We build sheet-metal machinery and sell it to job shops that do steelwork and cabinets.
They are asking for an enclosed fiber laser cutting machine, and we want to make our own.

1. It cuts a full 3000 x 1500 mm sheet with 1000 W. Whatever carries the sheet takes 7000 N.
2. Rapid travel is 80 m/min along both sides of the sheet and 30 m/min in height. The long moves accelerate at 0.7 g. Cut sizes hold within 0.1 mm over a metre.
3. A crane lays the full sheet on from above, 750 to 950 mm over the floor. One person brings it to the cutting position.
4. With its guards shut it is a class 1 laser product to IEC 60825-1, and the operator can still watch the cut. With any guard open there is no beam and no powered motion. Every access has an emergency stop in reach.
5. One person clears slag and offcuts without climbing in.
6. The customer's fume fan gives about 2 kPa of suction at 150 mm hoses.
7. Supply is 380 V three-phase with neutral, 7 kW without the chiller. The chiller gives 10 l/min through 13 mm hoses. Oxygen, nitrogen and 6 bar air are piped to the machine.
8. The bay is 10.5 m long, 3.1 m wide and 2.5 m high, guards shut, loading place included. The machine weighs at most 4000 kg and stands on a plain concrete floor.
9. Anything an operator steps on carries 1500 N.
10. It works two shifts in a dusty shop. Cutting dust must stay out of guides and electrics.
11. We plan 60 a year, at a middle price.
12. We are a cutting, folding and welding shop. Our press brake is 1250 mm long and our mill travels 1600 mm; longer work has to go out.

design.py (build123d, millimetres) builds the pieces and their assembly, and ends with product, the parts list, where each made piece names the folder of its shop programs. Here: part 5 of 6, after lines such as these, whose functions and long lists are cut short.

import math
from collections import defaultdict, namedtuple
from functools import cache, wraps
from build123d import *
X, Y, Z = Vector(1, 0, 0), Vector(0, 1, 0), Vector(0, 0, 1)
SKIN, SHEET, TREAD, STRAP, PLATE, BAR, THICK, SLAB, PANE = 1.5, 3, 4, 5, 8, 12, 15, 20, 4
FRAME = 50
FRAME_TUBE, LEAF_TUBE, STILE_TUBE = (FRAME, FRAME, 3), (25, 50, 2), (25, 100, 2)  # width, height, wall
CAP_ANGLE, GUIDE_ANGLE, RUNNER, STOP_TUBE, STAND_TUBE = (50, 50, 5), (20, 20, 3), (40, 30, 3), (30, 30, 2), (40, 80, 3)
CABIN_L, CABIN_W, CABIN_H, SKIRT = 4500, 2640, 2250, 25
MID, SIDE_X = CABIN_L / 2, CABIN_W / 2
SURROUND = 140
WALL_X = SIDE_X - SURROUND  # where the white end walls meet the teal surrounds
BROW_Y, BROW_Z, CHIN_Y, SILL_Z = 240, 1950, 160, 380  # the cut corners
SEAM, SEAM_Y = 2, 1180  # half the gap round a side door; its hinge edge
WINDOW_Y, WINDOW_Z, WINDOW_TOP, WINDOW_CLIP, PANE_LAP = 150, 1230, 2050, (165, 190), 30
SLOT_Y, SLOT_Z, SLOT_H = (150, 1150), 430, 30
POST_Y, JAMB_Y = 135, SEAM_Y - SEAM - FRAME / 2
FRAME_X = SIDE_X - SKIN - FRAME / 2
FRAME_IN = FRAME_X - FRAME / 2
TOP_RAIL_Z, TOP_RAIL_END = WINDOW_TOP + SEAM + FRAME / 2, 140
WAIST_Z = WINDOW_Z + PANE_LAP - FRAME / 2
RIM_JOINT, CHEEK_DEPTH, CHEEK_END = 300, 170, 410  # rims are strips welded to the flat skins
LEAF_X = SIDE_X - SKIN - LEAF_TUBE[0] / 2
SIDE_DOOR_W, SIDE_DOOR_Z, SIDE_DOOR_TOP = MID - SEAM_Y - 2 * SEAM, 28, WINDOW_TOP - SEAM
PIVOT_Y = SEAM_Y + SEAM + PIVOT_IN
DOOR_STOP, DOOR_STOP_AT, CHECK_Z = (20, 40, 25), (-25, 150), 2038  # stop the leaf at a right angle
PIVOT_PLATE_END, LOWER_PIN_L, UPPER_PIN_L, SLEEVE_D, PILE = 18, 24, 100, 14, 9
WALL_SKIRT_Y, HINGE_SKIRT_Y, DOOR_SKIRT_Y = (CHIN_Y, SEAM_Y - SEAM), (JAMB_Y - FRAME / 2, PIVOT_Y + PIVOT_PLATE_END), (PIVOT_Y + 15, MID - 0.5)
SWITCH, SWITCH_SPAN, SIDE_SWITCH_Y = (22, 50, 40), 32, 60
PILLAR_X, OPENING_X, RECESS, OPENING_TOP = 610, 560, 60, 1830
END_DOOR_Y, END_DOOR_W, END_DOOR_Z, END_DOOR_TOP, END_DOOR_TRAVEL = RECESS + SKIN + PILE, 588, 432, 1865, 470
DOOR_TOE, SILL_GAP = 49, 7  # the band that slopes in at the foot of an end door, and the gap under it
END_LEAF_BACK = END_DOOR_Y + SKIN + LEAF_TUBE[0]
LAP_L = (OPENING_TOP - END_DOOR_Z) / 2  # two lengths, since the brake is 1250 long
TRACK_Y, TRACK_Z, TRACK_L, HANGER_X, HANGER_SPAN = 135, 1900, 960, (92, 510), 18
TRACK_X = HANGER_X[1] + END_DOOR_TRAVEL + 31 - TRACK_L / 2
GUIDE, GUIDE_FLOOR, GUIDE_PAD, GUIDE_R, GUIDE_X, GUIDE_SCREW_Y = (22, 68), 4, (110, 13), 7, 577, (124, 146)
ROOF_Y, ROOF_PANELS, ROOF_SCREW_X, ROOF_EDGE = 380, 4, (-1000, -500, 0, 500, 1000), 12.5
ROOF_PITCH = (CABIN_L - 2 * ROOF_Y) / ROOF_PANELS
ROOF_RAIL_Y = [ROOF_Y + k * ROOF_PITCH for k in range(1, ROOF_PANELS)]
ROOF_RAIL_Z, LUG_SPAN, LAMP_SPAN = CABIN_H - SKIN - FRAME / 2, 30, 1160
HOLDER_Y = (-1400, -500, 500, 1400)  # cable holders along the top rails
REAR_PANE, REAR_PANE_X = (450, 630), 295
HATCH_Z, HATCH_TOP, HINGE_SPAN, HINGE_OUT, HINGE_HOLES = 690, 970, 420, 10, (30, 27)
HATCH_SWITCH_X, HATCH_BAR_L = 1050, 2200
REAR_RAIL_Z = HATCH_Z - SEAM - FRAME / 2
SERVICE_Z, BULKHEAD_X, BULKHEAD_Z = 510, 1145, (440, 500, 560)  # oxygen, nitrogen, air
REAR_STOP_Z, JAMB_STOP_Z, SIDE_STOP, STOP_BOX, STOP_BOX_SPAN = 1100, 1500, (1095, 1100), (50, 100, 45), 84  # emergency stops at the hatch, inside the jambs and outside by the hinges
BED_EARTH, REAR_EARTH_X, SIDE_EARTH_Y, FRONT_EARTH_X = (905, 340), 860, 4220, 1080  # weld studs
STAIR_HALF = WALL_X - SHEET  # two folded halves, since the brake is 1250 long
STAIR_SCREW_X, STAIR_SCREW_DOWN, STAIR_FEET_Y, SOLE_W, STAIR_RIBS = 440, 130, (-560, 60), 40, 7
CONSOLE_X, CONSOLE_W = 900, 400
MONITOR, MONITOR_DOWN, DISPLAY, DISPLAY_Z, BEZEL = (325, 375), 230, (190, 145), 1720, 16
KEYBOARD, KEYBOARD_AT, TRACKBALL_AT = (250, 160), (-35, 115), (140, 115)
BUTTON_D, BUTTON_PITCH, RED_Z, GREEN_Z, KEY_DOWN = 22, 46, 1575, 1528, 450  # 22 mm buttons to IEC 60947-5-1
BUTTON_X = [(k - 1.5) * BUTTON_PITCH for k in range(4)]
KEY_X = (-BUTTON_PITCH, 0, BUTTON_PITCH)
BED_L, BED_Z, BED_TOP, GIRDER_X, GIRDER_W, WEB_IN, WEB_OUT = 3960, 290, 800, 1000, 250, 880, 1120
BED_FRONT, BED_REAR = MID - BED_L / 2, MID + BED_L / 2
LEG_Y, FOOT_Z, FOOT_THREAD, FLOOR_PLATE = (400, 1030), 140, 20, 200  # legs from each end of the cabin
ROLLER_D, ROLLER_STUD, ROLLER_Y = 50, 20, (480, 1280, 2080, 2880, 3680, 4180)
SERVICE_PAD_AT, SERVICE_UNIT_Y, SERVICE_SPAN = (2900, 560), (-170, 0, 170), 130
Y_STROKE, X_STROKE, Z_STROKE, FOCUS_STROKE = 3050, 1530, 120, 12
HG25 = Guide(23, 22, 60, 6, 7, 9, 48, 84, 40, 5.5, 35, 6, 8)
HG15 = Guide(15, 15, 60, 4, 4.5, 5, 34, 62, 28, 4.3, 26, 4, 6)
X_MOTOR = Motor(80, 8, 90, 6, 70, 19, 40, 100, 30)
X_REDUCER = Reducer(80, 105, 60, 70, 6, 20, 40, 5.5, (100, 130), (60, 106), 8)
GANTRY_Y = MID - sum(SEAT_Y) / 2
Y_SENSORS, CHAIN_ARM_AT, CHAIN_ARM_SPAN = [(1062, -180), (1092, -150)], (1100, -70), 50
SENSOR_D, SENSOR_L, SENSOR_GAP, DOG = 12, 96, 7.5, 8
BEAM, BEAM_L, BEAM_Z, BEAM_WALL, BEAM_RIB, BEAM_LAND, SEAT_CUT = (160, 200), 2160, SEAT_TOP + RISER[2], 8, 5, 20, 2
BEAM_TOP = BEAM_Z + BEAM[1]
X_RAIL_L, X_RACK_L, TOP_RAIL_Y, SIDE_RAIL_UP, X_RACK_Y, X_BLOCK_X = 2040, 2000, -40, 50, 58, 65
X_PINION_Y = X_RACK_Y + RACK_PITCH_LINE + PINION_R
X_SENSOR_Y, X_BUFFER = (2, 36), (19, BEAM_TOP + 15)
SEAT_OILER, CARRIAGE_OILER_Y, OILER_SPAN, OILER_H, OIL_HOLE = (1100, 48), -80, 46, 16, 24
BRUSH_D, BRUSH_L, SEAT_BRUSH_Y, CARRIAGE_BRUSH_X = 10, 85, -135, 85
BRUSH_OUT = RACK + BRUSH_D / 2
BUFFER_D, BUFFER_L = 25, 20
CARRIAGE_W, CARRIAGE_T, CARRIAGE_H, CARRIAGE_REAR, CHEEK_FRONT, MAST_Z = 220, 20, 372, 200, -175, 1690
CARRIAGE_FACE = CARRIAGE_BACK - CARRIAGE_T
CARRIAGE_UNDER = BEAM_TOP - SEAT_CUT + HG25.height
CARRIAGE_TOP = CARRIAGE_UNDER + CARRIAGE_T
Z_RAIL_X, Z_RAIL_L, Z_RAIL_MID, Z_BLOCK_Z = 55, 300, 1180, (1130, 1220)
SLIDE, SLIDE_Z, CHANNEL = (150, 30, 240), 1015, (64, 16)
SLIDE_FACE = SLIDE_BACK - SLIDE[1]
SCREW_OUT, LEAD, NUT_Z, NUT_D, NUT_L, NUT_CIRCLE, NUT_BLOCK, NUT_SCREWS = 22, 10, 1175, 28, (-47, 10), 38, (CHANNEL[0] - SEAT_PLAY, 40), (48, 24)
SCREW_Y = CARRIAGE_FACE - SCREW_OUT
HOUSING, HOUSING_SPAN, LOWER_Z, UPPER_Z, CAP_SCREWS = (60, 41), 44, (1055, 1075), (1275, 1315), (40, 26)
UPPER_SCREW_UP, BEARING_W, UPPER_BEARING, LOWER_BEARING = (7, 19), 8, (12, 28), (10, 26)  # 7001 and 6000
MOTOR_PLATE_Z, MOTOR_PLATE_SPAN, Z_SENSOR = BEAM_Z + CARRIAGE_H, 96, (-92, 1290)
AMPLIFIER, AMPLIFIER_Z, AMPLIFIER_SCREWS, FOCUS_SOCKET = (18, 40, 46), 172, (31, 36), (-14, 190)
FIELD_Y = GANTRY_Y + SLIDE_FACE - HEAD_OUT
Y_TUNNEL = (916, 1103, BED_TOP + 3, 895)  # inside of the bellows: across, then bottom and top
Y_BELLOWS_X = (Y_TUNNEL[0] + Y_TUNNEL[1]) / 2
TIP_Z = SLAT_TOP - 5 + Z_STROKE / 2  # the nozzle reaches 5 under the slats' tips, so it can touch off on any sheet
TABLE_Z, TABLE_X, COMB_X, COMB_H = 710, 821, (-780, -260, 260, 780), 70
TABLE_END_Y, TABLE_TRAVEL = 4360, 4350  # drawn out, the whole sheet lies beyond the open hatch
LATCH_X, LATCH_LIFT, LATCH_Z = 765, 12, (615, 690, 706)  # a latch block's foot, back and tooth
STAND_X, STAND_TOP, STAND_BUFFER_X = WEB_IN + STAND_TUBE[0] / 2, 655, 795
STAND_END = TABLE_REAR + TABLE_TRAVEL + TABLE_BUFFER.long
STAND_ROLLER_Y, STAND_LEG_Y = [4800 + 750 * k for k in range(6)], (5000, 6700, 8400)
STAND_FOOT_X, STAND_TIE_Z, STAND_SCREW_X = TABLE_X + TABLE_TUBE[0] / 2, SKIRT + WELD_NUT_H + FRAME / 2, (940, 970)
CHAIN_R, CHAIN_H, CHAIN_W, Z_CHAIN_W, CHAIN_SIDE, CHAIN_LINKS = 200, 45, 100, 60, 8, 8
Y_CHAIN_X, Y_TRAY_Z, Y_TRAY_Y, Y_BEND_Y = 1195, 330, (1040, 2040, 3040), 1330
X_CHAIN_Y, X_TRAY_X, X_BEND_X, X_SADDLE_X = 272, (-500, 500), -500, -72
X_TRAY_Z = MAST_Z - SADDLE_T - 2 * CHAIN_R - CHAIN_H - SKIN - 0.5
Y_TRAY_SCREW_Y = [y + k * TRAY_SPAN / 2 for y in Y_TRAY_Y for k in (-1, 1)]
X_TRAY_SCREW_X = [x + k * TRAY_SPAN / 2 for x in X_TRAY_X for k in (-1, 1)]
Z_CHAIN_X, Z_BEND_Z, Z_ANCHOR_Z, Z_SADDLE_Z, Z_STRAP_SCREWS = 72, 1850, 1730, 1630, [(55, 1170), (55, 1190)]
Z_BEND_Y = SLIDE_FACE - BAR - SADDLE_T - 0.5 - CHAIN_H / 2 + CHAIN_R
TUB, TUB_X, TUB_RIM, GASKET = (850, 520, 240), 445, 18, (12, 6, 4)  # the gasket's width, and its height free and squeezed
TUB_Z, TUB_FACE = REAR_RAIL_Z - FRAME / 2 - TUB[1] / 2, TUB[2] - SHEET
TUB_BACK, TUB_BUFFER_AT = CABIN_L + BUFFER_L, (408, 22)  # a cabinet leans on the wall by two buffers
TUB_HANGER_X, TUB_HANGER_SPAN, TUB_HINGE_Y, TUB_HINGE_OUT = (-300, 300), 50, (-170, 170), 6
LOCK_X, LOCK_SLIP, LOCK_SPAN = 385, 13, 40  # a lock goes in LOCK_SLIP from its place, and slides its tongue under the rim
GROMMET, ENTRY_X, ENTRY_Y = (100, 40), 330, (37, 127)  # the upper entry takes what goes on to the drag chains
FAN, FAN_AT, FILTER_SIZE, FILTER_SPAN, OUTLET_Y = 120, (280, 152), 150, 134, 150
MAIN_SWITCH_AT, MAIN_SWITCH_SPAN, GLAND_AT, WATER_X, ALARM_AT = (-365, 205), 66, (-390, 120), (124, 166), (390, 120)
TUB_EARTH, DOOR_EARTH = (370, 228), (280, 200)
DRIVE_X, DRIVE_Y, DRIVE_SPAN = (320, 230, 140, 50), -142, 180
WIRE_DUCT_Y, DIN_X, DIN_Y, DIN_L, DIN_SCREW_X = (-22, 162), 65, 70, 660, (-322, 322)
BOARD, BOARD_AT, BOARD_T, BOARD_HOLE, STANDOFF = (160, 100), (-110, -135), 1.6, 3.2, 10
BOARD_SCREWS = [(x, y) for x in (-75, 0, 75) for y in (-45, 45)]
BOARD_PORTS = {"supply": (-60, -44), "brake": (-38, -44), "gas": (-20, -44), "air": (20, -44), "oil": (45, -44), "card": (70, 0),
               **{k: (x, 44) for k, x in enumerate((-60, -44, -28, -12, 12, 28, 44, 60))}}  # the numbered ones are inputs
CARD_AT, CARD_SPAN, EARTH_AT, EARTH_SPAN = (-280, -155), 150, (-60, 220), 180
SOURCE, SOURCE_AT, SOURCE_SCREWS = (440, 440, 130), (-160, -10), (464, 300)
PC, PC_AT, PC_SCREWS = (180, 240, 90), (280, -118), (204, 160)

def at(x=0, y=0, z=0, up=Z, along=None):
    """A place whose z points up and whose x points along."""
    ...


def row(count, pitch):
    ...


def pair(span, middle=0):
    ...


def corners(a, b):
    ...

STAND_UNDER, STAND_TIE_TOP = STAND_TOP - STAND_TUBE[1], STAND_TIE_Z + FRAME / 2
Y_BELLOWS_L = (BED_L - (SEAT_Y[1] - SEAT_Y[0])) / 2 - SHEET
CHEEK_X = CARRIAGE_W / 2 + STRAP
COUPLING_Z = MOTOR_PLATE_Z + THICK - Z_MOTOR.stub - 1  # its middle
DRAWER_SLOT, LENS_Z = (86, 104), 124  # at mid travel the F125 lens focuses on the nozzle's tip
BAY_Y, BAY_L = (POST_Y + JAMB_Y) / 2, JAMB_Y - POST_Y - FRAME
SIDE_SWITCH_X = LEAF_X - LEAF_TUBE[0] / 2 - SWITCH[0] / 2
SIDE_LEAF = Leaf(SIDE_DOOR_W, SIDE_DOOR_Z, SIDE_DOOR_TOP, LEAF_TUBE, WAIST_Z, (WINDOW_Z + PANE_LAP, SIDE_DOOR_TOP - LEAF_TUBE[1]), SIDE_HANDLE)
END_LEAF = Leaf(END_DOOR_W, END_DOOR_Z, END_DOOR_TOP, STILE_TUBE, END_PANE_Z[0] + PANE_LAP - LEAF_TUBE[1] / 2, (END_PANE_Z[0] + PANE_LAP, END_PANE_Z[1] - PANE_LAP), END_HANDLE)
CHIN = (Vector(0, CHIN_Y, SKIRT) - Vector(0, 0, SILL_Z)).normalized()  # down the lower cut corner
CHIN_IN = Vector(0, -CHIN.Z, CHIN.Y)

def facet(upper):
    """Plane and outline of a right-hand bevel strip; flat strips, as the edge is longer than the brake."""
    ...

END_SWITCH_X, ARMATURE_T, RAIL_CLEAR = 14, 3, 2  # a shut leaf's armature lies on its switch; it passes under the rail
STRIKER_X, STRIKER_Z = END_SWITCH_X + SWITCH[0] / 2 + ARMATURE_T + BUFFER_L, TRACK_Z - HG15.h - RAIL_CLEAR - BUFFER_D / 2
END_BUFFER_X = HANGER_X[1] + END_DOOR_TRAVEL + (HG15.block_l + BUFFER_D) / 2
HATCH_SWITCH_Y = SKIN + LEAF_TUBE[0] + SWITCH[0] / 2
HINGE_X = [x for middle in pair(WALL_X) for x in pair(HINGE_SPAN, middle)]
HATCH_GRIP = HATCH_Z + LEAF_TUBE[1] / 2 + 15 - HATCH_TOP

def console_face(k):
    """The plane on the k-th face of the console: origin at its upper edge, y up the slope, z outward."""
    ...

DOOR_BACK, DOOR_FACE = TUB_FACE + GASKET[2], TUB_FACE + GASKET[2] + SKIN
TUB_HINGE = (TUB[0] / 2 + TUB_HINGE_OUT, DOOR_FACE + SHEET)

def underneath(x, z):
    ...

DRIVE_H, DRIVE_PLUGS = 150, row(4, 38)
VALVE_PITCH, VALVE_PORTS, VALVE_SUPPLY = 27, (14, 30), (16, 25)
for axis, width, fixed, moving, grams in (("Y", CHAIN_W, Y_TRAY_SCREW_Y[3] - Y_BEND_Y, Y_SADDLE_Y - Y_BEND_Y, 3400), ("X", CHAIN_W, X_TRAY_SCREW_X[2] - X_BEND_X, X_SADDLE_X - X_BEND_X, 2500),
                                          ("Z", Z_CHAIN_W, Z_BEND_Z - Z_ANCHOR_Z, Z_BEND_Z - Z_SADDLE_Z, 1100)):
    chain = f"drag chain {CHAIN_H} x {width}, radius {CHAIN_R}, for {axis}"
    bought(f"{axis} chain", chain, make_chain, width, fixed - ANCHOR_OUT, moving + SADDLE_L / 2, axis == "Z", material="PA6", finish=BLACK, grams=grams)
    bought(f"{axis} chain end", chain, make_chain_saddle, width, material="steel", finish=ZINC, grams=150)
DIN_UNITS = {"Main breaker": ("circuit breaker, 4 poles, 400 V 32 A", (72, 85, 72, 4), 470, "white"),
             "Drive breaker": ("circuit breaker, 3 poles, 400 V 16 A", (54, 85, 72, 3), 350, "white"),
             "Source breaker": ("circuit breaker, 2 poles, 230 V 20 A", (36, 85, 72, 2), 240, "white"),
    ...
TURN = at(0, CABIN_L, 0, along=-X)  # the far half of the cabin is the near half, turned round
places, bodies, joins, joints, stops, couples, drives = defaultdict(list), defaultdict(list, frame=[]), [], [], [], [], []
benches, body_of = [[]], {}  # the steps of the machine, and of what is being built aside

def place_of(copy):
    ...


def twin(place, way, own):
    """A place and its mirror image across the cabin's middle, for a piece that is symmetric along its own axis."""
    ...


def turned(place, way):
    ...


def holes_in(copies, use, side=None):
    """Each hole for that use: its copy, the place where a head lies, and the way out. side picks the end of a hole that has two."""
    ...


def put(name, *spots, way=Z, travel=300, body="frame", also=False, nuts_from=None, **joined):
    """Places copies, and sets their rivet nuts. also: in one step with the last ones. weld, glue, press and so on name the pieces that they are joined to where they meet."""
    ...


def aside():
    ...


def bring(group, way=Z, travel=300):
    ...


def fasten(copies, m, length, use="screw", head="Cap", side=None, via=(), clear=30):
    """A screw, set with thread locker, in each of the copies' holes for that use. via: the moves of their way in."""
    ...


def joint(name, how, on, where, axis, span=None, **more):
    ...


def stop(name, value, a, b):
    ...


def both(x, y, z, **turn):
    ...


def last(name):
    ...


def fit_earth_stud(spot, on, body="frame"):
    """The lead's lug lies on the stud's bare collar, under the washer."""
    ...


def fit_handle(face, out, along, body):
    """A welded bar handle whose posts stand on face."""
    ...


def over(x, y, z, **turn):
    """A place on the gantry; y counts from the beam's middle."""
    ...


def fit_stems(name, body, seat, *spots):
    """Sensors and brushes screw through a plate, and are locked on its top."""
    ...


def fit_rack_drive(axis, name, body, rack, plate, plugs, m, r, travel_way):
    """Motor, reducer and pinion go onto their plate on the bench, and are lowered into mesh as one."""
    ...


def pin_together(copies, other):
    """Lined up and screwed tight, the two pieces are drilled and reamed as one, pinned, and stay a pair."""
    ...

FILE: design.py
def fit_carriage():
    on, spin, ride = {"body": "carriage"}, {"body": "ball screw"}, {"body": "slide"}
    joint("carriage", "slide", "gantry", (0, GANTRY_Y + TOP_RAIL_Y, BEAM_TOP + HG25.h / 2), X, pair(X_STROKE))
    joint("slide", "slide", "carriage", (Z_RAIL_X, GANTRY_Y + CARRIAGE_FACE - HG15.h / 2, NUT_Z), Z, pair(Z_STROKE))
    fasten(put("Carriage top", over(0, 0, CARRIAGE_UNDER), **on), 6, 20)
    plate = put("Carriage plate", over(0, CARRIAGE_FACE, BEAM_Z), way=-Y, **on)
    fasten(plate, 6, 20, "block")
    fasten(plate, 8, 25, "corner")
    pin_together(plate, "Carriage top")
    fit_stems("Limit sensor", "carriage", CARRIAGE_TOP, *[over(0, y, BEAM_TOP + SENSOR_GAP) for y in X_SENSOR_Y])
    fit_stems("Oil brush", "carriage", CARRIAGE_TOP, over(CARRIAGE_BRUSH_X, X_RACK_Y + BRUSH_OUT, BEAM_TOP - SEAT_CUT))
    fasten(put("Carriage oiler", over(0, CARRIAGE_OILER_Y, CARRIAGE_TOP), **on), 5, 25)
    motor = fit_rack_drive("X", "cross", "carriage", "X rack-1", over(0, X_PINION_Y, CARRIAGE_TOP, along=Y), Y, X_MOTOR, X_REDUCER, X)
    drives.append({"joint": "carriage", "by": motor, "rated": 355, "peak": 1060, "speed": 1333})
    fasten(put("Z rail", *both(Z_RAIL_X, GANTRY_Y + CARRIAGE_FACE, Z_RAIL_MID, up=-Y, along=Z), way=-Y, **on), 4, 20)
    for z in Z_BLOCK_Z:
        put("Z block", *both(Z_RAIL_X, GANTRY_Y + CARRIAGE_FACE, z, up=-Y, along=Z), travel=400, **ride)
    axis = lambda z: over(0, SCREW_Y, z)
    aside()
    put("Ball screw", axis(LOWER_Z[1]), **spin)
    nut = put("Ball nut", axis(NUT_Z + NUT_BLOCK[1] / 2), **ride, also=True)
    put("Nut block", axis(NUT_Z), way=-Z, **ride)
    fasten(nut, 5, 20)
    for z, way in ((NUT_L[1], Z), (NUT_L[0], -Z)):
        put("Nut buffer", over(0, SCREW_Y, NUT_Z + NUT_BLOCK[1] / 2 + z, up=way), way=way, **ride, glue="Ball nut")
    housings = put("Upper housing", axis(UPPER_Z[0]), **on)
    for z in (UPPER_Z[1] - 2 * BEARING_W, UPPER_Z[1] - BEARING_W):
        put("Thrust bearing outer", axis(z), **on, press="Upper housing")
        put("Thrust bearing inner", axis(z), **spin, also=True, press="Ball screw")
    put("Screw lock nut", axis(UPPER_Z[1]), **spin)
    fasten(put("Bearing cap", axis(UPPER_Z[1]), **on), 4, 10)
    aside()
    housings += put("Lower housing", axis(LOWER_Z[0]), **on)
    put("Foot bearing outer", axis(LOWER_Z[1] - BEARING_W), **on, press="Lower housing")
    put("Foot bearing inner", axis(LOWER_Z[1] - BEARING_W), **spin, also=True)
    bring("screw foot", -Z)
    bring("screw unit", -Y)
    fasten(housings, 5, 45)
    put("Coupling", axis(COUPLING_Z), **spin, clamp="Ball screw")
    plate = put("Motor plate", axis(MOTOR_PLATE_Z), **on)
    fasten(plate, 6, 20)
    pin_together(plate, "Carriage plate")
    stator = put("Z motor", over(0, SCREW_Y, MOTOR_PLATE_Z + THICK, along=-X), **on)
    rotor = put("Z rotor", axis(MOTOR_PLATE_Z + THICK), **spin, also=True, clamp="Coupling")
    fasten(stator, 5, 16)
    put("Limit sensor", over(Z_SENSOR[0], SLIDE_FACE + 2, Z_SENSOR[1], up=Y), way=-Y, travel=130, **on)
    put("Thin nut M12", over(Z_SENSOR[0], CARRIAGE_FACE, Z_SENSOR[1], up=-Y), way=-Y, travel=80, **on)
    joint("ball screw", "hinge", "carriage", axis(UPPER_Z[1] - BEARING_W).position, Z)
    couples.append({"follows": "ball screw", "drive": "slide", "ratio": -360 / LEAD, "between": ["Ball screw-1", "Ball nut-1"], "unit": True})
    drives.append({"joint": "slide", "by": stator + rotor, "rated": 700, "peak": 2100, "speed": 500, "brake": True})
    slide = put("Z slide", over(0, SLIDE_FACE, SLIDE_Z), way=-Y, **ride)
    fasten(slide, 4, 25, "block")
    fasten(slide, 5, 16, "nut")
    fasten(put("Z flag", over(Z_SENSOR[0], SLIDE_FACE, Z_SENSOR[1]), way=-Y, **ride), 6, 12)
    tip = at(0, FIELD_Y, TIP_Z)
    head = put("Head body", tip, way=-Y, **ride)
    for name in ("Window drawer", "Ceramic ring", "Lock ring", "Nozzle", "Fiber plug"):
        put(name, tip, **ride, also=True)
    lens = put("Lens carrier", tip * Pos(0, 0, LENS_Z), body="focus", also=True)
    fasten(head, 5, 16)
    fasten(put("Height amplifier", tip * Pos(-32, 0, AMPLIFIER_Z), way=-X, **ride), 3, 25)
    joint("focus", "slide", "slide", (0, FIELD_Y, TIP_Z + LENS_Z), Z, pair(FOCUS_STROKE))
    drives.append({"joint": "focus", "by": head + lens, "rated": 20, "peak": 40, "speed": 100})
    for side, name in ((1, "Right carriage cheek"), (-1, "Left carriage cheek")):
        fasten(put(name, over(side * CARRIAGE_W / 2, 0, BEAM_Z), way=X * side, **on), 5, 16, head="Countersunk")
    chain = put("X chain", over(X_BEND_X, X_CHAIN_Y, X_TRAY_Z + SKIN + CHAIN_H / 2 + CHAIN_R), body="gantry")
    put("X chain end", over(X_SADDLE_X, X_CHAIN_Y, MAST_Z), **on, also=True)
    fasten(chain, 5, 10, head="Button")
    deck = put("Chain deck", over(0, 0, MAST_Z), **on)
    fasten(deck, 6, 16, "cheek")
    fasten(deck, 6, 10, "saddle")
    strap = put("Z chain strap", over(Z_STRAP_SCREWS[0][0], SLIDE_FACE, Z_STRAP_SCREWS[0][1]), way=-Y, **ride)
    fasten(strap, 6, 25, "slide")
    chain = put("Z chain", over(Z_CHAIN_X, Z_BEND_Y, Z_BEND_Z, up=-Y, along=-Z), **on)
    put("Z chain end", over(Z_CHAIN_X, SLIDE_FACE - BAR, Z_SADDLE_Z, up=Y, along=Z), **ride, also=True)
    fasten(chain, 5, 12, head="Button")
    fasten(strap, 6, 20, "saddle")
    fasten(put("Z cover", over(0, 0, BEAM_Z), way=-Y, **on), 6, 12, head="Button")
    put("X bellows", *[over(x, 0, BEAM_Z, along=Y) for x in (BEAM_L / 2, -CHEEK_X)], body="gantry", travel=300, glue="Beam end plate, Right carriage cheek, Left carriage cheek")
    put("Y bellows", *[spot for y in (BED_FRONT, BED_REAR - Y_BELLOWS_L) for spot in both(Y_BELLOWS_X, y, Y_TUNNEL[2])], travel=150, glue="Bellows flange, Front end plate, Rear end plate")


def build_leaf(name, leaf, spot, out, body, top_rail, check=None, toe=None):
    """spot(depth, u, v) places a piece that far behind the leaf's face. The skin is stitch-welded to its frame."""
    on, deep, high = {"body": body, "way": -out}, SKIN + LEAF_TUBE[0] / 2, leaf.top - leaf.z
    frame = f"{name} skin, {name} rail, {top_rail}"
    put(f"{name} skin", spot(SKIN / 2, 0, 0), **on)
    put(f"{name} rail", spot(deep, 0, LEAF_TUBE[1] / 2), **on, weld=frame)
    put(top_rail, spot(deep, 0, high - LEAF_TUBE[1] / 2), **on, weld=frame)
    put(f"{name} outer stile", spot(deep, leaf.outer[1] / 2, 0), **on, weld=frame)
    stile = put(f"{name} meeting stile", spot(deep, leaf.w - STILE_TUBE[1] / 2, 0), **on, weld=frame)
    put("Handle sleeve", *[seat for _, seat, _ in holes_in(stile, "screw", -out)], **on, weld=f"{name} meeting stile")
    put(f"{name} waist", spot(deep, 0, leaf.waist - leaf.z), **on, weld=f"{name} skin, {name} outer stile, {name} meeting stile")
    if check:
        put("Door check", check, **on, weld=top_rail)
    if toe:
        put(f"{name} toe", toe, way=-Z, body=body, weld=f"{name} skin")
    put(f"{name} pane", spot(-PANE / 2, 0, 0), way=out, body=body, glue=f"{name} skin")
    fit_handle(spot(0, leaf.w + SEAM - leaf.handle[0], leaf.handle[1] - leaf.z).position, out, Z, body)
    fasten(stile, 8, 40, side=-out)

def fit_side_wall(wall, turn):
    out = turned(turn, X)
    ends = lambda x, y, z, own: [turn * spot for spot in twin(at(x, y, z), Y, own)]
    inward, rim_x = {"way": -out}, SIDE_X - (SURROUND + SKIN) / 2
    by_end = lambda x: zip(("Front", "Rear"), sorted(ends(x, 0, 0, "x"), key=lambda spot: spot.position.Y))
    skin = "Front side panel, Rear side panel"
    aside()
    for end, spot in by_end(SIDE_X - SKIN / 2):
        put(f"{end} side panel", spot)
    put("Side header", turn * at(SIDE_X - SKIN / 2, MID, WINDOW_TOP + SEAM), weld=skin)
    top, = put("Top rail", turn * at(FRAME_X, MID, TOP_RAIL_Z), **inward, weld=f"{skin}, Side header")
    put("Corner post", *ends(FRAME_X, POST_Y, 0, "y"), **inward, weld=f"{skin}, Top rail")
    put("Jamb post", *ends(FRAME_X, JAMB_Y, 0, "y"), **inward, weld=f"{skin}, Top rail")
    rails = put("Bottom rail", *ends(FRAME_X, BAY_Y, FOOT_Z + FRAME / 2, "x"), **inward, weld=f"{skin}, Corner post, Jamb post")
    fit_earth_stud(at(out.X * FRAME_IN, SIDE_EARTH_Y, FOOT_Z + FRAME / 2, up=-out), "Bottom rail")
    put("Waist rail", *ends(FRAME_X, BAY_Y, WAIST_Z, "x"), **inward, weld=f"{skin}, Corner post, Jamb post")
    put("Pivot plate", *ends(LEAF_X, PIVOT_Y, SKIRT - PLATE / 2, "z"), way=-Z, weld="Jamb post")
    put("Hinge skirt", *ends(SIDE_X, sum(HINGE_SKIRT_Y) / 2, 0, "y"), way=-Z, glue="Pivot plate")
    put("Wall skirt", *ends(SIDE_X, sum(WALL_SKIRT_Y) / 2, 0, "y"), way=out, glue=skin)
    door_stops = put("Door stop", *ends(LEAF_X + DOOR_STOP_AT[0], PIVOT_Y + DOOR_STOP_AT[1], WINDOW_TOP + SEAM, "y"), way=-Z, weld="Top rail")
    put("End rim", *ends(rim_x, 0, 0, "x"), **inward, weld=skin)
    put("Top rim", turn * at(rim_x, MID, CABIN_H - SKIN / 2), weld=f"{skin}, Side header, End rim")
    put("Surround cheek", *ends(WALL_X + SHEET / 2, 0, 0, "x"), **inward, nuts_from=-out, weld="End rim, Top rim")
    for end, spot in by_end(SIDE_X + PANE / 2):
        put(f"{end} side pane", spot, way=out, glue=skin)
    switches = put("Door switch", *ends(SIDE_SWITCH_X, MID - SIDE_SWITCH_Y, WINDOW_TOP + SEAM, "y"), way=-Z)
    fasten(switches, 5, 45)
    fasten(put("Stop box", *[turn * spot for spot in twin(at(FRAME_IN, JAMB_Y, JAMB_STOP_Z, up=-X, along=-Y), Y, "x")], **inward), 5, 16)
    fit_panel_part("Emergency stop", "Panel nut", *[turn * spot for spot in twin(at(SIDE_X, *SIDE_STOP, up=X), Y, "x")])
    fasten(put("Cable holder", *[turn * at(FRAME_IN, MID + y, TOP_RAIL_Z, along=-X) for y in HOLDER_Y], **inward), 5, 12, head="Button")
    for k in (0, 1):
        door, on_axis = f"{wall} door {k + 1}", lambda z: ends(LEAF_X, PIVOT_Y, z, "x")[k]
        aside()
        build_leaf("Side door", SIDE_LEAF, lambda depth, u, v: ends(SIDE_X - depth, SEAM_Y + SEAM + u, SIDE_DOOR_Z + v, "x")[k], out, door, "Side door rail",
                   ends(LEAF_X, PIVOT_Y, CHECK_Z, "z")[k])
        check, high = last("Door check"), last("Side door rail")
        for y in (SEAM_Y, MID)[:2 - k]:
            put("Side seal", ends(LEAF_X, y, 0, "y")[k], way=out, body=door, glue="Side door outer stile, Side door meeting stile")
        put("Door skirt", ends(SIDE_X, sum(DOOR_SKIRT_Y) / 2, 0, "y")[k], way=out, body=door, glue="Side door skin")
        put("Pivot bush", on_axis(SIDE_DOOR_Z), way=-Z, body=door, press="Side door rail")
        put("Pivot bush", on_axis(SIDE_DOOR_TOP) * Rot(180, 0, 0), body=door, press="Side door rail")
        put("Top seal", on_axis(SIDE_DOOR_TOP), body=door, glue="Side door rail")
        bring(door, out)
        pivot, axis, across_opening = on_axis(SIDE_DOOR_Z + 10).position, Z * (2 * k - 1), turned(turn, Y) * (1 - 2 * k)
        benches[-1][-1]["turn"] = {"at": list(pivot), "axis": list(axis), "angle": 50}  # it goes in half open
        put("Lower pivot pin", on_axis(SKIRT - PLATE), way=-Z, travel=60)
        put("Pivot set screw", at(*(on_axis(SKIRT - PLATE / 2).position + across_opening * PIVOT_PLATE_END), up=across_opening), way=across_opening, travel=30)
        put("Upper pivot pin", on_axis(TOP_RAIL_Z + FRAME / 2), way=[Z * 110, -out * 300], rests="Top rail")
        joint(door, "hinge", "frame", pivot, axis, (0, 90), holds_by=[switches[k], high])
        stop(door, 0, high, switches[k])
        stop(door, 90, check, door_stops[k])
    for spot in ends(FRAME_IN, BAY_Y, SLOT_Z, "y"):
        past_cheek = Y * math.copysign(CHEEK_DEPTH, MID - spot.position.Y)
        fasten(put("Inlet baffle", spot, way=[-out * 60, past_cheek]), 6, 12, head="Button", via=[past_cheek, -out * SURROUND])
    bring(wall + " wall", out, 500)
    for rail in rails:
        fasten([rail], 10, 20, side=Z, via=[-out * 140, Y * math.copysign(SEAM_Y, place_of(rail).position.Y - MID)], clear=60)


def fit_panel_part(name, nut, *spots, wall=SKIN, body="frame", via=()):
    out = turned(spots[0], Z)
    put(name, *spots, way=out, travel=80, body=body)
    put(nut, *[spot * Pos(0, 0, -wall) * Rot(180, 0, 0) for spot in spots], way=[-out * 45, *via] if via else -out, travel=45, body=body)


def fit_console():
    screen, desk = (Pos(CONSOLE_X, 0, 0) * console_face(k).location for k in (1, 2))
    aside()
    skin = put("Console skin", at(CONSOLE_X))
    put("Console belly", at(CONSOLE_X), way=console_face(4).z_dir, weld="Console skin")
    for side in (1, -1):
        put("Console side", at(CONSOLE_X + side * (CONSOLE_W + SKIN) / 2), way=X * side, weld="Console skin, Console belly")
    put("Console back", at(CONSOLE_X), way=Y, weld="Console skin, Console side")
    put("Monitor", screen * Pos(0, -MONITOR_DOWN, 0), way=turned(screen, Z))
    fasten(skin, 4, 6, head="Button")
    fit_panel_part("Green button", "Panel nut", *[screen * Pos(x, -KEY_DOWN, 0) for x in KEY_X])
    for name, (x, down) in (("Keyboard", KEYBOARD_AT), ("Trackball", TRACKBALL_AT)):
        put(name, desk * Pos(x, -down, 0), way=turned(desk, Z), glue="Console skin")
    bring("console", -Y)
    fasten(["Right pillar-1"], 6, 12, "console", "Button")
    put("Status display", at(CONSOLE_X, 0, DISPLAY_Z, up=-Y), way=-Y)
    fasten(["Right pillar-1"], 4, 6, "display", "Button")
    fit_panel_part("Green button", "Panel nut", *[at(CONSOLE_X + x, 0, GREEN_Z, up=-Y) for x in BUTTON_X])
    fit_panel_part("Red button", "Panel nut", *[at(CONSOLE_X + x, 0, RED_Z, up=-Y) for x in BUTTON_X[:-1]])
    fit_panel_part("Emergency stop", "Panel nut", at(CONSOLE_X + BUTTON_X[-1], 0, RED_Z, up=-Y))


def fit_front_wall():
    aside()
    put("Sill", at())
    put("Right pillar", at(PILLAR_X), way=X, weld="Sill")
    put("Left pillar", at(-PILLAR_X), way=-X, weld="Sill")
    put("Door header", at(z=OPENING_TOP), weld="Right pillar, Left pillar")
    for name, upper in (("Pillar bevel", False), ("Brow bevel", True)):
        put(name, *twin(facet(upper)[0].location, X, "z"), way=Y, weld="Right pillar, Left pillar, Door header")
    cheeks = put("Wall cheek", *both(WALL_X - SHEET / 2, 0, 0), way=Y, travel=500, weld="Right pillar, Left pillar")
    put("End skirt", at(), way=Y, glue="Sill, Right pillar, Left pillar")
    put("Sill rail", at(0, TRACK_Y, SILL_Z - SKIN - FRAME / 2), way=Y, weld="Wall cheek, Sill")
    put("Track tube", at(0, TRACK_Y, TRACK_Z + FRAME / 2), way=Y, weld="Wall cheek")
    put("Brow rail", at(0, ROOF_Y, ROOF_RAIL_Z), way=Y, weld="Wall cheek, Door header, Right pillar, Left pillar")
    fit_console()
    fit_earth_stud(at(FRONT_EARTH_X, TRACK_Y + FRAME / 2, TRACK_Z + FRAME / 2, up=Y), "Track tube")
    toe = Vector(END_DOOR_W / 2 + SEAM, END_DOOR_Y, END_DOOR_Z - SKIN * CHIN_IN.Z)
    put("Sill seal", at(0, (toe + CHIN * DOOR_TOE).Y, SILL_Z), travel=50, glue="Sill")
    put("Sill seal", at(0, END_DOOR_Y - PILE / 2, OPENING_TOP), way=Y, glue="Door header")
    armatures = []
    for k, (side, door) in enumerate(((1, "right end door"), (-1, "left end door"))):
        aside()
        build_leaf("End door", END_LEAF, lambda depth, u, v: twin(at(END_DOOR_W + SEAM - u, END_DOOR_Y + depth, END_DOOR_Z + v, along=Y), X, "x")[k], -Y, door, "End door top rail",
                   toe=twin(at(*toe, up=-CHIN_IN, along=-X), X, "x")[k])
        put("Door striker", at(side * (STRIKER_X + PLATE / 2), TRACK_Y, STRIKER_Z), way=Y, body=door, weld="End door top rail")
        if k == 1:
            for z in (END_DOOR_Z, END_DOOR_Z + LAP_L):
                put("End door lap", at(0, END_LEAF_BACK, z), way=Y, body=door, weld="End door meeting stile, End door rail, End door top rail, End door lap")
        mount = at(side * STRIKER_X, TRACK_Y, STRIKER_Z, up=-X * side)
        put("Armature mount", mount, way=-X * side, travel=60, body=door)
        armatures += put("Armature", mount * Pos(0, 0, BUFFER_L), body=door, also=True)
        put("Pillar seal", at(side * (OPENING_X + 4 + PILE / 2)), way=-Y, body=door, glue="End door skin")
        if k == 0:
            put("End seal", at(0, END_DOOR_Y + SKIN + LEAF_TUBE[0] / 2), way=-X, body=door, glue="End door meeting stile")
        bring(door, Y, 500)
        fasten(put("Door guide", at(side * GUIDE_X, 0, SILL_Z), way=[X * side * 60, Y * 300]), 6, 25)
    for side, door, armature in zip((1, -1), ("right end door", "left end door"), armatures):
        fasten(put("Door rail", at(side * TRACK_X, TRACK_Y, TRACK_Z, up=-Z), way=Y), 4, 20)
        blocks = [put("Door block", at(side * x, TRACK_Y, TRACK_Z, up=-Z), way=[X * side * (WALL_X - 100 - x), Y * 300], body=door)[0] for x in HANGER_X]
        hangers = put("Door hanger", *[at(side * x, TRACK_Y, TRACK_Z - HG15.height) for x in HANGER_X], way=Y, body=door)
        fasten(hangers, 5, 16, "door")
        fasten(hangers, 4, 8, "block")
        switch = put("Door switch", at(side * END_SWITCH_X, TRACK_Y, TRACK_Z), way=Y)
        fasten(switch, 5, 45)
        buffer = put("Buffer", at(side * END_BUFFER_X, TRACK_Y, TRACK_Z, up=-Z), way=-Z, travel=60)
        joint(door, "slide", "frame", (side * TRACK_X, TRACK_Y, TRACK_Z - HG15.h / 2), X * side, (0, END_DOOR_TRAVEL), holds_by=[switch[0], armature])
        stop(door, 0, armature, switch[0])
        stop(door, END_DOOR_TRAVEL, blocks[1], buffer[0])
    fit_stair()
    bring("front wall", -Y, 600)
    for side, copy in zip((1, -1), cheeks):
        fasten([copy], 6, 16, side=-X * side, via=[Y * 290])


def fit_rear_wall():
    rear = lambda *place, **turn: TURN * at(*place, **turn)
    behind, on = SKIN + FRAME / 2, {"body": "hatch"}
    aside()
    cheeks = put("Wall cheek", *[rear(x) for x in pair(2 * WALL_X - SHEET)])
    put("Rear rail", rear(0, behind, HATCH_Z - SEAM - FRAME / 2), way=Y, weld="Wall cheek")
    put("Hinge rail", rear(0, behind, HATCH_TOP + SEAM + FRAME / 2), way=Y, weld="Wall cheek")
    put("Brow rail", rear(0, ROOF_Y, ROOF_RAIL_Z), weld="Wall cheek")
    put("Rear mullion", rear(0, behind, HATCH_TOP + SEAM + FRAME), way=Y, weld="Hinge rail")
    for x in pair(WALL_X):
        put("Rear upper panel", rear(x), way=Y, travel=500, weld="Wall cheek, Hinge rail, Brow rail, Rear mullion")
    put("Rear service panel", rear(), way=Y, weld="Wall cheek, Rear rail")
    fit_earth_stud(rear(-REAR_EARTH_X, SKIN + FRAME, REAR_RAIL_Z, up=Y), "Rear rail")
    put("Rear vent panel", rear(), way=Y, weld="Wall cheek, Rear rail")
    put("End skirt", rear(), way=-Y, glue="Rear service panel, Rear vent panel")
    put("Rear pane", *[rear(x, -PANE / 2, WINDOW_Z) for middle in pair(WALL_X) for x in pair(2 * REAR_PANE_X, middle)], way=Y, glue="Rear upper panel")
    fit_panel_part("Emergency stop", "Panel nut", *[rear(x, 0, REAR_STOP_Z, up=-Y) for x in pair(WALL_X)])
    fit_panel_part("Bulkhead", "Bulkhead nut", *[rear(-BULKHEAD_X, 0, z, up=-Y) for z in BULKHEAD_Z])
    switch = put("Door switch", *[rear(x, HATCH_SWITCH_Y, HATCH_Z - SEAM, up=-Z, along=Y) for x in pair(2 * HATCH_SWITCH_X)], way=-Y)
    fasten(switch, 5, 45)
    put("Hatch seal", rear(0, SKIN + FRAME_TUBE[2] * 1.5 + PILE / 2, HATCH_TOP), way=-Y, glue="Hinge rail")
    aside()
    put("Hatch skin", rear(0, 0, HATCH_TOP), **on)
    put("Hatch top bar", rear(0, SKIN + LEAF_TUBE[0] / 2, HATCH_TOP - HINGE_HOLES[1]), way=-Y, **on, weld="Hatch skin")
    bar = put("Hatch bottom bar", rear(0, SKIN + LEAF_TUBE[0] / 2, HATCH_TOP + HATCH_GRIP), way=-Y, **on, weld="Hatch skin")
    fit_handle(Vector(0, CABIN_L, HATCH_TOP + HATCH_GRIP), Y, X, "hatch")
    fasten(bar, 8, 20, side=-Y)
    put("Hatch foot seal", rear(0, SKIN, HATCH_Z - SEAM), way=-Y, **on, glue="Hatch skin")
    bring("hatch", Y)
    pins = [rear(x, -HINGE_OUT, HATCH_TOP) for x in HINGE_X]
    fixed, moving = put("Hinge fixed leaf", *pins, way=Y), put("Hinge moving leaf", *pins, **on, also=True)
    fasten(fixed, 6, 16)
    fasten(moving, 6, 16)
    bring("rear wall", Y, 600)
    for side, copy in zip((1, -1), cheeks):
        fasten([copy], 6, 16, side=-X * side, via=[-Y * 290])
    joint("hatch", "hinge", "frame", pins[0].position, X, (0, 90), holds_by=[fixed[0], moving[0]])
    stop("hatch", 0, bar[0], switch[0])


def fit_roof_rails():
    """They hang on the far wall until the near wall is set under their free ends."""
    near_lugs = []
    for k, y in enumerate(ROOF_RAIL_Y):
        aside()
        put("Roof rail", at(0, y, ROOF_RAIL_Z))
        far, near = (put("Roof lug", at(side * (FRAME_IN - STRAP / 2), y, TOP_RAIL_Z), way=X * side, weld="Roof rail") for side in (1, -1))
        if k % 2 == 0:
            fasten(put("Lamp", at(0, y, ROOF_RAIL_Z - FRAME / 2), way=-Z), 6, 16)
        bring(f"roof rail {k + 1}", -X)
        fasten(far, 6, 16, side=-X, via=[-X * SURROUND])
        near_lugs += near
    return near_lugs


def fit_roof():
    fasten([put("Roof panel", at(0, MID + y, CABIN_H))[0] for y in row(ROOF_PANELS, ROOF_PITCH)], 6, 12, head="Button")


def fit_stair():
    aside()
    put("Stair rib", *[at(x) for x in row(STAIR_RIBS, 2 * STAIR_HALF / (STAIR_RIBS + 1))])
    for side in (1, -1):
        put("Stair half", at(side * STAIR_HALF / 2), way=(Z - Y * 0.45).normalized(), travel=600, weld="Stair rib")
        put("Stair side", at(side * (STAIR_HALF + SHEET / 2)), way=X * side, weld="Stair half")
    soles = [at(x, 0, SKIRT) for x in (*pair(2 * STAIR_HALF - SOLE_W), (SOLE_W + SHEET) / 2)]
    put("Stair sole", *soles, way=-Z, weld="Stair side, Stair rib")
    put("Nut M10", *[sole * at(0, y, 0, up=-Z) for sole in soles for y in STAIR_FEET_Y], way=-Z)
    put("Stair foot", *[sole * Pos(0, y, -SKIRT) for sole in soles for y in STAIR_FEET_Y], way=-Z)
    bring("stair", -Y)
    fasten(["Sill-1"], 6, 12, head="Button")
    fasten(["Right pillar-1", "Left pillar-1"], 6, 12, "stair", "Button")


def tub_place(side, x=0, y=0, z=0, **turn):
    """In the drives' cabinet (1) or the source's (-1)."""
    return at(side * TUB_X, TUB_BACK + SHEET, TUB_Z, up=Y, along=-X) * at(x, y, z, **turn)


def under_tub(side, x, z):
    return tub_place(side, *underneath(x, z), up=-Y)


def din_places():
    x, spots = DIN_X - DIN_L / 2 + 16, []
    for name in ("Main breaker", "Source breaker", "Drive breaker", *["Control breaker"] * 2, *["Contactor"] * 2, *["Safety relay"] * 2, *["Power supply"] * 2, "Terminals", "Focus driver"):
        wide = DIN_UNITS[name][1][0]
        spots.append((name, x + wide / 2))
        x += wide + 2
    return spots


def fill_drive_cabinet():
    inside = lambda name, *spots, **joined: put(name, *[tub_place(1, *spot) for spot in spots], way=Y, **joined)
    fit_panel_part("Supply gland", "Gland nut", under_tub(1, *GLAND_AT), wall=SHEET, via=[-X * 50, Y * TUB[2]])
    fasten(inside("Servo drive", *[(x, DRIVE_Y) for x in DRIVE_X]) + inside("Main switch", MAIN_SWITCH_AT), 5, 12)
    fasten(inside("Wire duct", *[(DIN_X, y) for y in WIRE_DUCT_Y]) + inside("Din rail", (DIN_X, DIN_Y)) + inside("Motion card", CARD_AT), 5, 12)
    fasten(inside("Earth bar", EARTH_AT), 5, 20)
    for name, x in din_places():
        inside(name, (x, DIN_Y), snap="Din rail")
    inside("Standoff", *[(BOARD_AT[0] + x, BOARD_AT[1] + y) for x, y in BOARD_SCREWS])
    fasten(inside("Interface board", (*BOARD_AT, STANDOFF)), 3, 6)


def fill_source_cabinet():
    fit_panel_part("Water bulkhead", "Water bulkhead nut", *[under_tub(-1, x, SOURCE[2] / 2) for x in WATER_X], wall=SHEET)
    fit_panel_part("Alarm gland", "Bulkhead nut", under_tub(-1, *ALARM_AT), wall=SHEET)
    fasten(put("Laser source", tub_place(-1, *SOURCE_AT), way=Y), 6, 16)
    fasten(put("Computer", tub_place(-1, *PC_AT), way=Y), 5, 12)


def fit_cabinet(side, name, fill):
    """Sealed from the cabin, and cooled by filtered air from the room."""
    door, lock, on = f"{name.lower()} cabinet", f"{name.lower()} lock", {"body": f"{name.lower()} cabinet", "way": Y}
    aside()
    put(f"{name} tub", tub_place(side))
    for end in (1, -1):
        put("Tub end", tub_place(side, end * (TUB[0] - SHEET) / 2), way=-X * end, weld=f"{name} tub")
    rim, = put("Tub rim", tub_place(side), way=Y, weld=f"{name} tub, Tub end")
    hangers = put("Tub hanger", *[at(side * TUB_X + x, CABIN_L, TUB_Z + TUB[1] / 2) for x in TUB_HANGER_X], weld=f"{name} tub")
    pins = [tub_place(side, side * TUB_HINGE[0], y, TUB_HINGE[1], along=X * side) for y in TUB_HINGE_Y]
    fixed = put("Cabinet hinge fixed leaf", *pins, way=Y, weld="Tub end")
    fit_earth_stud(tub_place(side, side * TUB_EARTH[0], TUB_EARTH[1]), f"{name} tub")
    put("Grommet", *[tub_place(side, -side * ENTRY_X, y) for y in ENTRY_Y], way=Y, glue=f"{name} tub")
    put("Buffer", *[tub_place(side, x, TUB_BUFFER_AT[1], -SHEET, up=-Z) for x in pair(2 * TUB_BUFFER_AT[0])], way=-Y, travel=60)
    fill()
    fasten(put("Fan", under_tub(side, *FAN_AT), way=-Z), 4, 12)
    aside()
    put(f"{name} door", tub_place(side), **on)
    moving = put("Cabinet hinge moving leaf", *pins, **on, weld=f"{name} door")
    fit_earth_stud(tub_place(side, side * DOOR_EARTH[0], DOOR_EARTH[1], DOOR_BACK, up=-Z), f"{name} door", door)
    gasket, = put("Cabinet gasket", tub_place(side), way=-Y, body=door, glue=f"{name} door")
    fasten(put("Air filter", tub_place(side, 0, OUTLET_Y, DOOR_FACE), **on), 4, 12)
    if side > 0:
        fit_panel_part("Main switch knob", "Panel nut", tub_place(side, *MAIN_SWITCH_AT, DOOR_FACE), body=door)
    bring(door + " door", [X * side * 40, Y * 300])
    benches[-1][-1]["turn"] = {"at": list(pins[0].position), "axis": list(turned(pins[0], Y)), "angle": 50}  # it goes in half open
    put("Cabinet hinge pin", *[at(*(pin.position + Z * 40)) for pin in pins], travel=100, rests="Cabinet hinge fixed leaf")
    key = tub_place(side, -side * LOCK_X, 0, DOOR_FACE, along=-X * side)
    pair_of_lock = put("Lock body", key, way=[turned(key, -X) * LOCK_SLIP, Y * 100], body=door) + put("Lock cam", key, body=lock, also=True)
    fasten(pair_of_lock[:1], 4, 12, head="Button")
    bring(door, Y)
    fasten(hangers, 6, 16)
    joint(door, "hinge", "frame", pins[0].position, turned(pins[0], Y), (0, 90), after={lock: 90}, holds_by=[pair_of_lock[1], rim])
    joint(lock, "hinge", door, key.position, Y, holds_by=pair_of_lock)
    stop(door, 0, gasket, rim)
    stop(door, 90, moving[0], fixed[0])


def fit_stand():
    aside()
    put("Stand tie", *[at(0, y, STAND_TIE_Z) for y in STAND_LEG_Y])
    put("Stand leg", *[spot for y in STAND_LEG_Y for spot in both(STAND_X, y, STAND_TIE_TOP)], weld="Stand tie")
    put("Stand rail", *both(STAND_X, CABIN_L + STRAP, STAND_TOP - STAND_TUBE[1] / 2), weld="Stand leg")
    put("Roller lug", *[spot for y in STAND_ROLLER_Y for spot in twin(at(WEB_IN, y, STAND_TOP), X, "y")], weld="Stand rail")
    flanges = put("Stand flange", *twin(at(0, CABIN_L + STRAP / 2), X, "y"), way=-Y, weld="Stand rail")
    put("Table stop", *twin(at(0, STAND_END + THICK / 2), X, "y"), way=Y, weld="Stand rail")
    put("Stand latch block", at(LATCH_X, TABLE_END_Y + TABLE_TRAVEL, along=-X), way=-Y, weld="Table stop")
    feet = [spot for y in STAND_LEG_Y for spot in both(STAND_FOOT_X, y, 0)]
    put("Weld nut", *[foot * Pos(0, 0, SKIRT) for foot in feet], way=-Z, weld="Stand tie")
    put("Nut M10", *[foot * at(z=SKIRT, up=-Z) for foot in feet], way=-Z)
    put("Stair foot", *feet, way=-Z)
    for side in (1, -1):
        put("Table roller", *[at(side * WEB_IN, y, TABLE_Z - ROLLER_D / 2, up=-X * side) for y in STAND_ROLLER_Y], way=-X * side, travel=60)
    buffers = put("Table buffer", *both(STAND_BUFFER_X, STAND_END, TABLE_Z + FRAME / 2, up=-Y), way=-Y, travel=60)
    bring("stand", Y, 500)
    fasten(flanges, 6, 16, side=Y)
    stop("table", TABLE_TRAVEL, "Table end tube-1", buffers[0])


# ================================================================ Cables and hoses; a route lists its corners as (body, point, bend radius)
POWER, SIGNAL, LEAD_WIRE, EARTH_WIRE = (9, "orange rubber"), (7, "green rubber"), (4, "grey rubber"), (5, "yellow rubber")
MAINS, WIRE, RED_WIRE, BLUE_WIRE, CONTROL = (14, "black rubber"), (7, "black rubber"), (3, "red rubber"), (3, "blue rubber"), (6, "grey rubber")
SOURCE_CORD = (8, "black rubber")  # 3 x 2.5 mm2
FIBER, WATER, HOSE, GAS, PIPE, OIL = (8, "yellow rubber"), (6, "blue rubber"), (16, "blue rubber"), (8, "black rubber"), (6, "copper"), (4, "white rubber")
LANES, ROWS = row(8, 10.2), pair(12)  # the chains' dividers
TRUNK_DEPTH, TRUNK_Y, UNDER_BED, BESIDE_WEB = 205, 3850, 150, WEB_OUT + 11.5
LOOM_X, LOOM_Y, LOOM_Z, BEHIND_BED, BEFORE_WALL = 1245, 4290, 2130, 4255, 4425
IN_TRAY, ON_GANTRY, ON_CARRIAGE = 5, 10, 16  # the trunk's corners where lines join and leave it
RISE_Y, CHAIN_EXIT_X, OVER_MOTORS = 85, 15, 1580
MAIN, SOURCE_FUSE, DRIVE_FUSE, CONTROL_FUSE, PC_FUSE, DRIVE_CONTACTOR, LASER_CONTACTOR, STOP_RELAY, DOOR_RELAY, SUPPLY, PC_SUPPLY, STRIP, FOCUS_DRIVER = range(13)  # along the DIN rail
FIBER_R = 100  # the fiber's least bend where it lies still; where it moves, that of the chains
cables = []


def fixed(*points, r=0):
    return [("frame", Vector(p), r) for p in points]


def riding(body, *points, r=0):
    return [(body, Vector(p) + Y * GANTRY_Y, r) for p in points]


def lane(route, side, u, v):
    """The route moved u toward side and v square to that, all along its bends."""
    ways = [(b[1] - a[1]).normalized() for a, b in zip(route, route[1:])]
    shift, moved = side * u + ways[0].cross(side) * v, []
    for (body, point, r), a, b in zip(route, [ways[0], *ways], [*ways, ways[-1]]):
        mitre, inward = (a + b).normalized(), b - a * a.dot(b)
        moved.append((body, point + shift - a * (shift.dot(mitre) / a.dot(mitre)), r and inward.length and r - shift.dot(inward) / inward.length))
        shift -= mitre * 2 * shift.dot(mitre)
    return moved


def lay(sort, route):
    """Rounds the corners, to three diameters at least, and lists the cable."""
    ways = [(b[1] - a[1]).normalized() for a, b in zip(route, route[1:])]
    points = [(*route[0][:2], ways[0])]
    for (body, point, r), a, b in zip(route[1:], ways, [*ways[1:], ways[-1]]):
        half = math.radians(a.get_angle(b)) / 2
        r = max(r, 3.1 * sort[0])
        reach = r * math.tan(half)
        arc = [(point - a * reach, a), (point + (b - a).normalized() * r * (1 / math.cos(half) - 1), (a + b).normalized()), (point + b * reach, b)] if half > 0.001 else [(point, a)]
        points += [(body, *q) for q in arc if (q[0] - points[-1][1]).length > 0.5]
    cables.append({"d": sort[0], "finish": sort[1], "through": [[body, [round(v, 2) for v in point], [round(v, 4) for v in way]] for body, point, way in points]})


def in_tub(side, x, y, z=0):
    return tub_place(side, x, y, z).position


def level(point, z):
    return Vector(point.X, point.Y, z)


def along_to(point, y):
    return Vector(point.X, y, point.Z)


def deep(point, depth):
    """That far from a cabinet's floor, toward its door."""
    return along_to(point, TUB_BACK + SHEET + depth)


def lift(point, depth):
    return fixed(point, deep(point, depth))


def hop(a, b, depth):
    return lift(a, depth) + lift(b, depth)[::-1]


def entry(side, upper, out=0, up=0):
    return in_tub(side, -side * (ENTRY_X + out), ENTRY_Y[upper] + up)


def slot(side, column, tier):
    """A place in a lower entry; the loom fills the drive cabinet's beyond the eighth column."""
    return entry(side, 0, 8 * column - 45, row(4, 10)[tier])


def leave(start, mouth, y):
    """From the last corner of start across the cabinet, and through an entry as far as y."""
    return start + fixed(along_to(mouth, start[-1][1].Y), along_to(mouth, y))


def terminal(unit, pole, upper):
    name, x = din_places()[unit]
    wide, long, high, poles = DIN_UNITS[name][1]
    return in_tub(1, x + row(poles, wide / poles)[pole], DIN_Y + pair(long - 12)[upper], 0.7 * high + 1)


def on_contactor(unit, x, y):
    return in_tub(1, din_places()[unit][1] + x, DIN_Y + y, DIN_UNITS["Contactor"][1][2])


def drive_plug(drive, plug, x=0):
    return in_tub(1, DRIVE_X[drive] + x, DRIVE_Y + DRIVE_PLUGS[plug], DRIVE_H + 12)


def card_pin(name):
    pins = ("plus", "minus", "gas", "board", "oil level", "source", "chiller", "computer", "buttons", "height", "focus", "stop")
    return in_tub(1, CARD_AT[0] + 27, CARD_AT[1] + row(len(pins), 9)[pins.index(name)], 48)


def board_port(name, x=0):
    return in_tub(1, BOARD_AT[0] + BOARD_PORTS[name][0] + x, BOARD_AT[1] + BOARD_PORTS[name][1], STANDOFF + BOARD_T)


def socket(size, spot, k):
    return in_tub(-1, spot[0] + size[0] / 2 + 12, spot[1] + row(4, size[1] / 8)[k], size[2] / 2)


def from_socket(size, spot, k, depth):
    return fixed(socket(size, spot, k)) + lift(socket(size, spot, k) - X * 26, depth)


def valve_port(unit, valves, k, port):
    return Vector(WEB_OUT + PLATE + VALVE_PORTS[port], SERVICE_PAD_AT[0] + SERVICE_UNIT_Y[unit] + row(valves, VALVE_PITCH)[k], SERVICE_PAD_AT[1] - 39)


def on_piece(copy, *point):
    return Plane(place_of(copy)).from_local_coords(point)


def aboard(copy, *point):
    return on_piece(copy, *point) - Y * GANTRY_Y


def end_of(route):
    """Its last corner, counted from the beam's middle."""
    return route[-1][1] - Y * GANTRY_Y


def track(k, tier, u=0, v=0):
    """A lane of the trunk that all moving lines share: cabinet, Y chain, X chain, Z chain."""
    mouth, y_low, x_low = entry(1, 1), Y_TRAY_Z + SKIN + CHAIN_H / 2, X_TRAY_Z + SKIN + CHAIN_H / 2
    y_high, x_high, y_turn, x_turn = y_low + 2 * CHAIN_R, x_low + 2 * CHAIN_R, Y_BEND_Y - CHAIN_R, X_BEND_X - CHAIN_R
    z_rear, z_front = Z_BEND_Y + CHAIN_R, Z_BEND_Y - CHAIN_R
    trunk = (fixed(deep(mouth, TRUNK_DEPTH), along_to(mouth, TRUNK_Y), (mouth.X, TRUNK_Y, UNDER_BED), (Y_CHAIN_X, TRUNK_Y, UNDER_BED), (Y_CHAIN_X, TRUNK_Y, y_low), r=95)
             + fixed((Y_CHAIN_X, Y_TRAY_SCREW_Y[3], y_low), (Y_CHAIN_X, y_turn, y_low), (Y_CHAIN_X, y_turn, y_high), r=CHAIN_R)
             + riding("gantry", (Y_CHAIN_X, CHAIN_ARM_AT[1], y_high), (Y_CHAIN_X, RISE_Y, y_high), (Y_CHAIN_X, RISE_Y, x_low), r=90)
             + riding("gantry", (Y_CHAIN_X, X_CHAIN_Y, x_low), r=95) + riding("gantry", (X_TRAY_SCREW_X[2], X_CHAIN_Y, x_low), (x_turn, X_CHAIN_Y, x_low), (x_turn, X_CHAIN_Y, x_high), r=CHAIN_R)
             + riding("carriage", (X_SADDLE_X, X_CHAIN_Y, x_high), (Z_CHAIN_X, X_CHAIN_Y, x_high), (Z_CHAIN_X, z_rear, x_high), r=51)
             + riding("carriage", (Z_CHAIN_X, z_rear, Z_BEND_Z + CHAIN_R), (Z_CHAIN_X, z_front, Z_BEND_Z + CHAIN_R), r=CHAIN_R)
             + riding("slide", (Z_CHAIN_X, z_front, Z_SADDLE_Z), (Z_CHAIN_X, z_front, Z_SADDLE_Z - 70), r=70))
    return lane(trunk, -X, LANES[k] + u, (0 if tier is None else ROWS[tier]) + v)


def small_track(k):
    """Three sensor leads and the oil line share a lane to the carriage, and drop there."""
    u, v = corners(6, 4)[k]
    line = track(2, 0, u, v - 1.4)[:ON_CARRIAGE]
    p = end_of(line)
    return line + riding("carriage", (v + 30, p.Y, p.Z), (v + 30, p.Y, OVER_MOTORS - 10 - 5 * k))
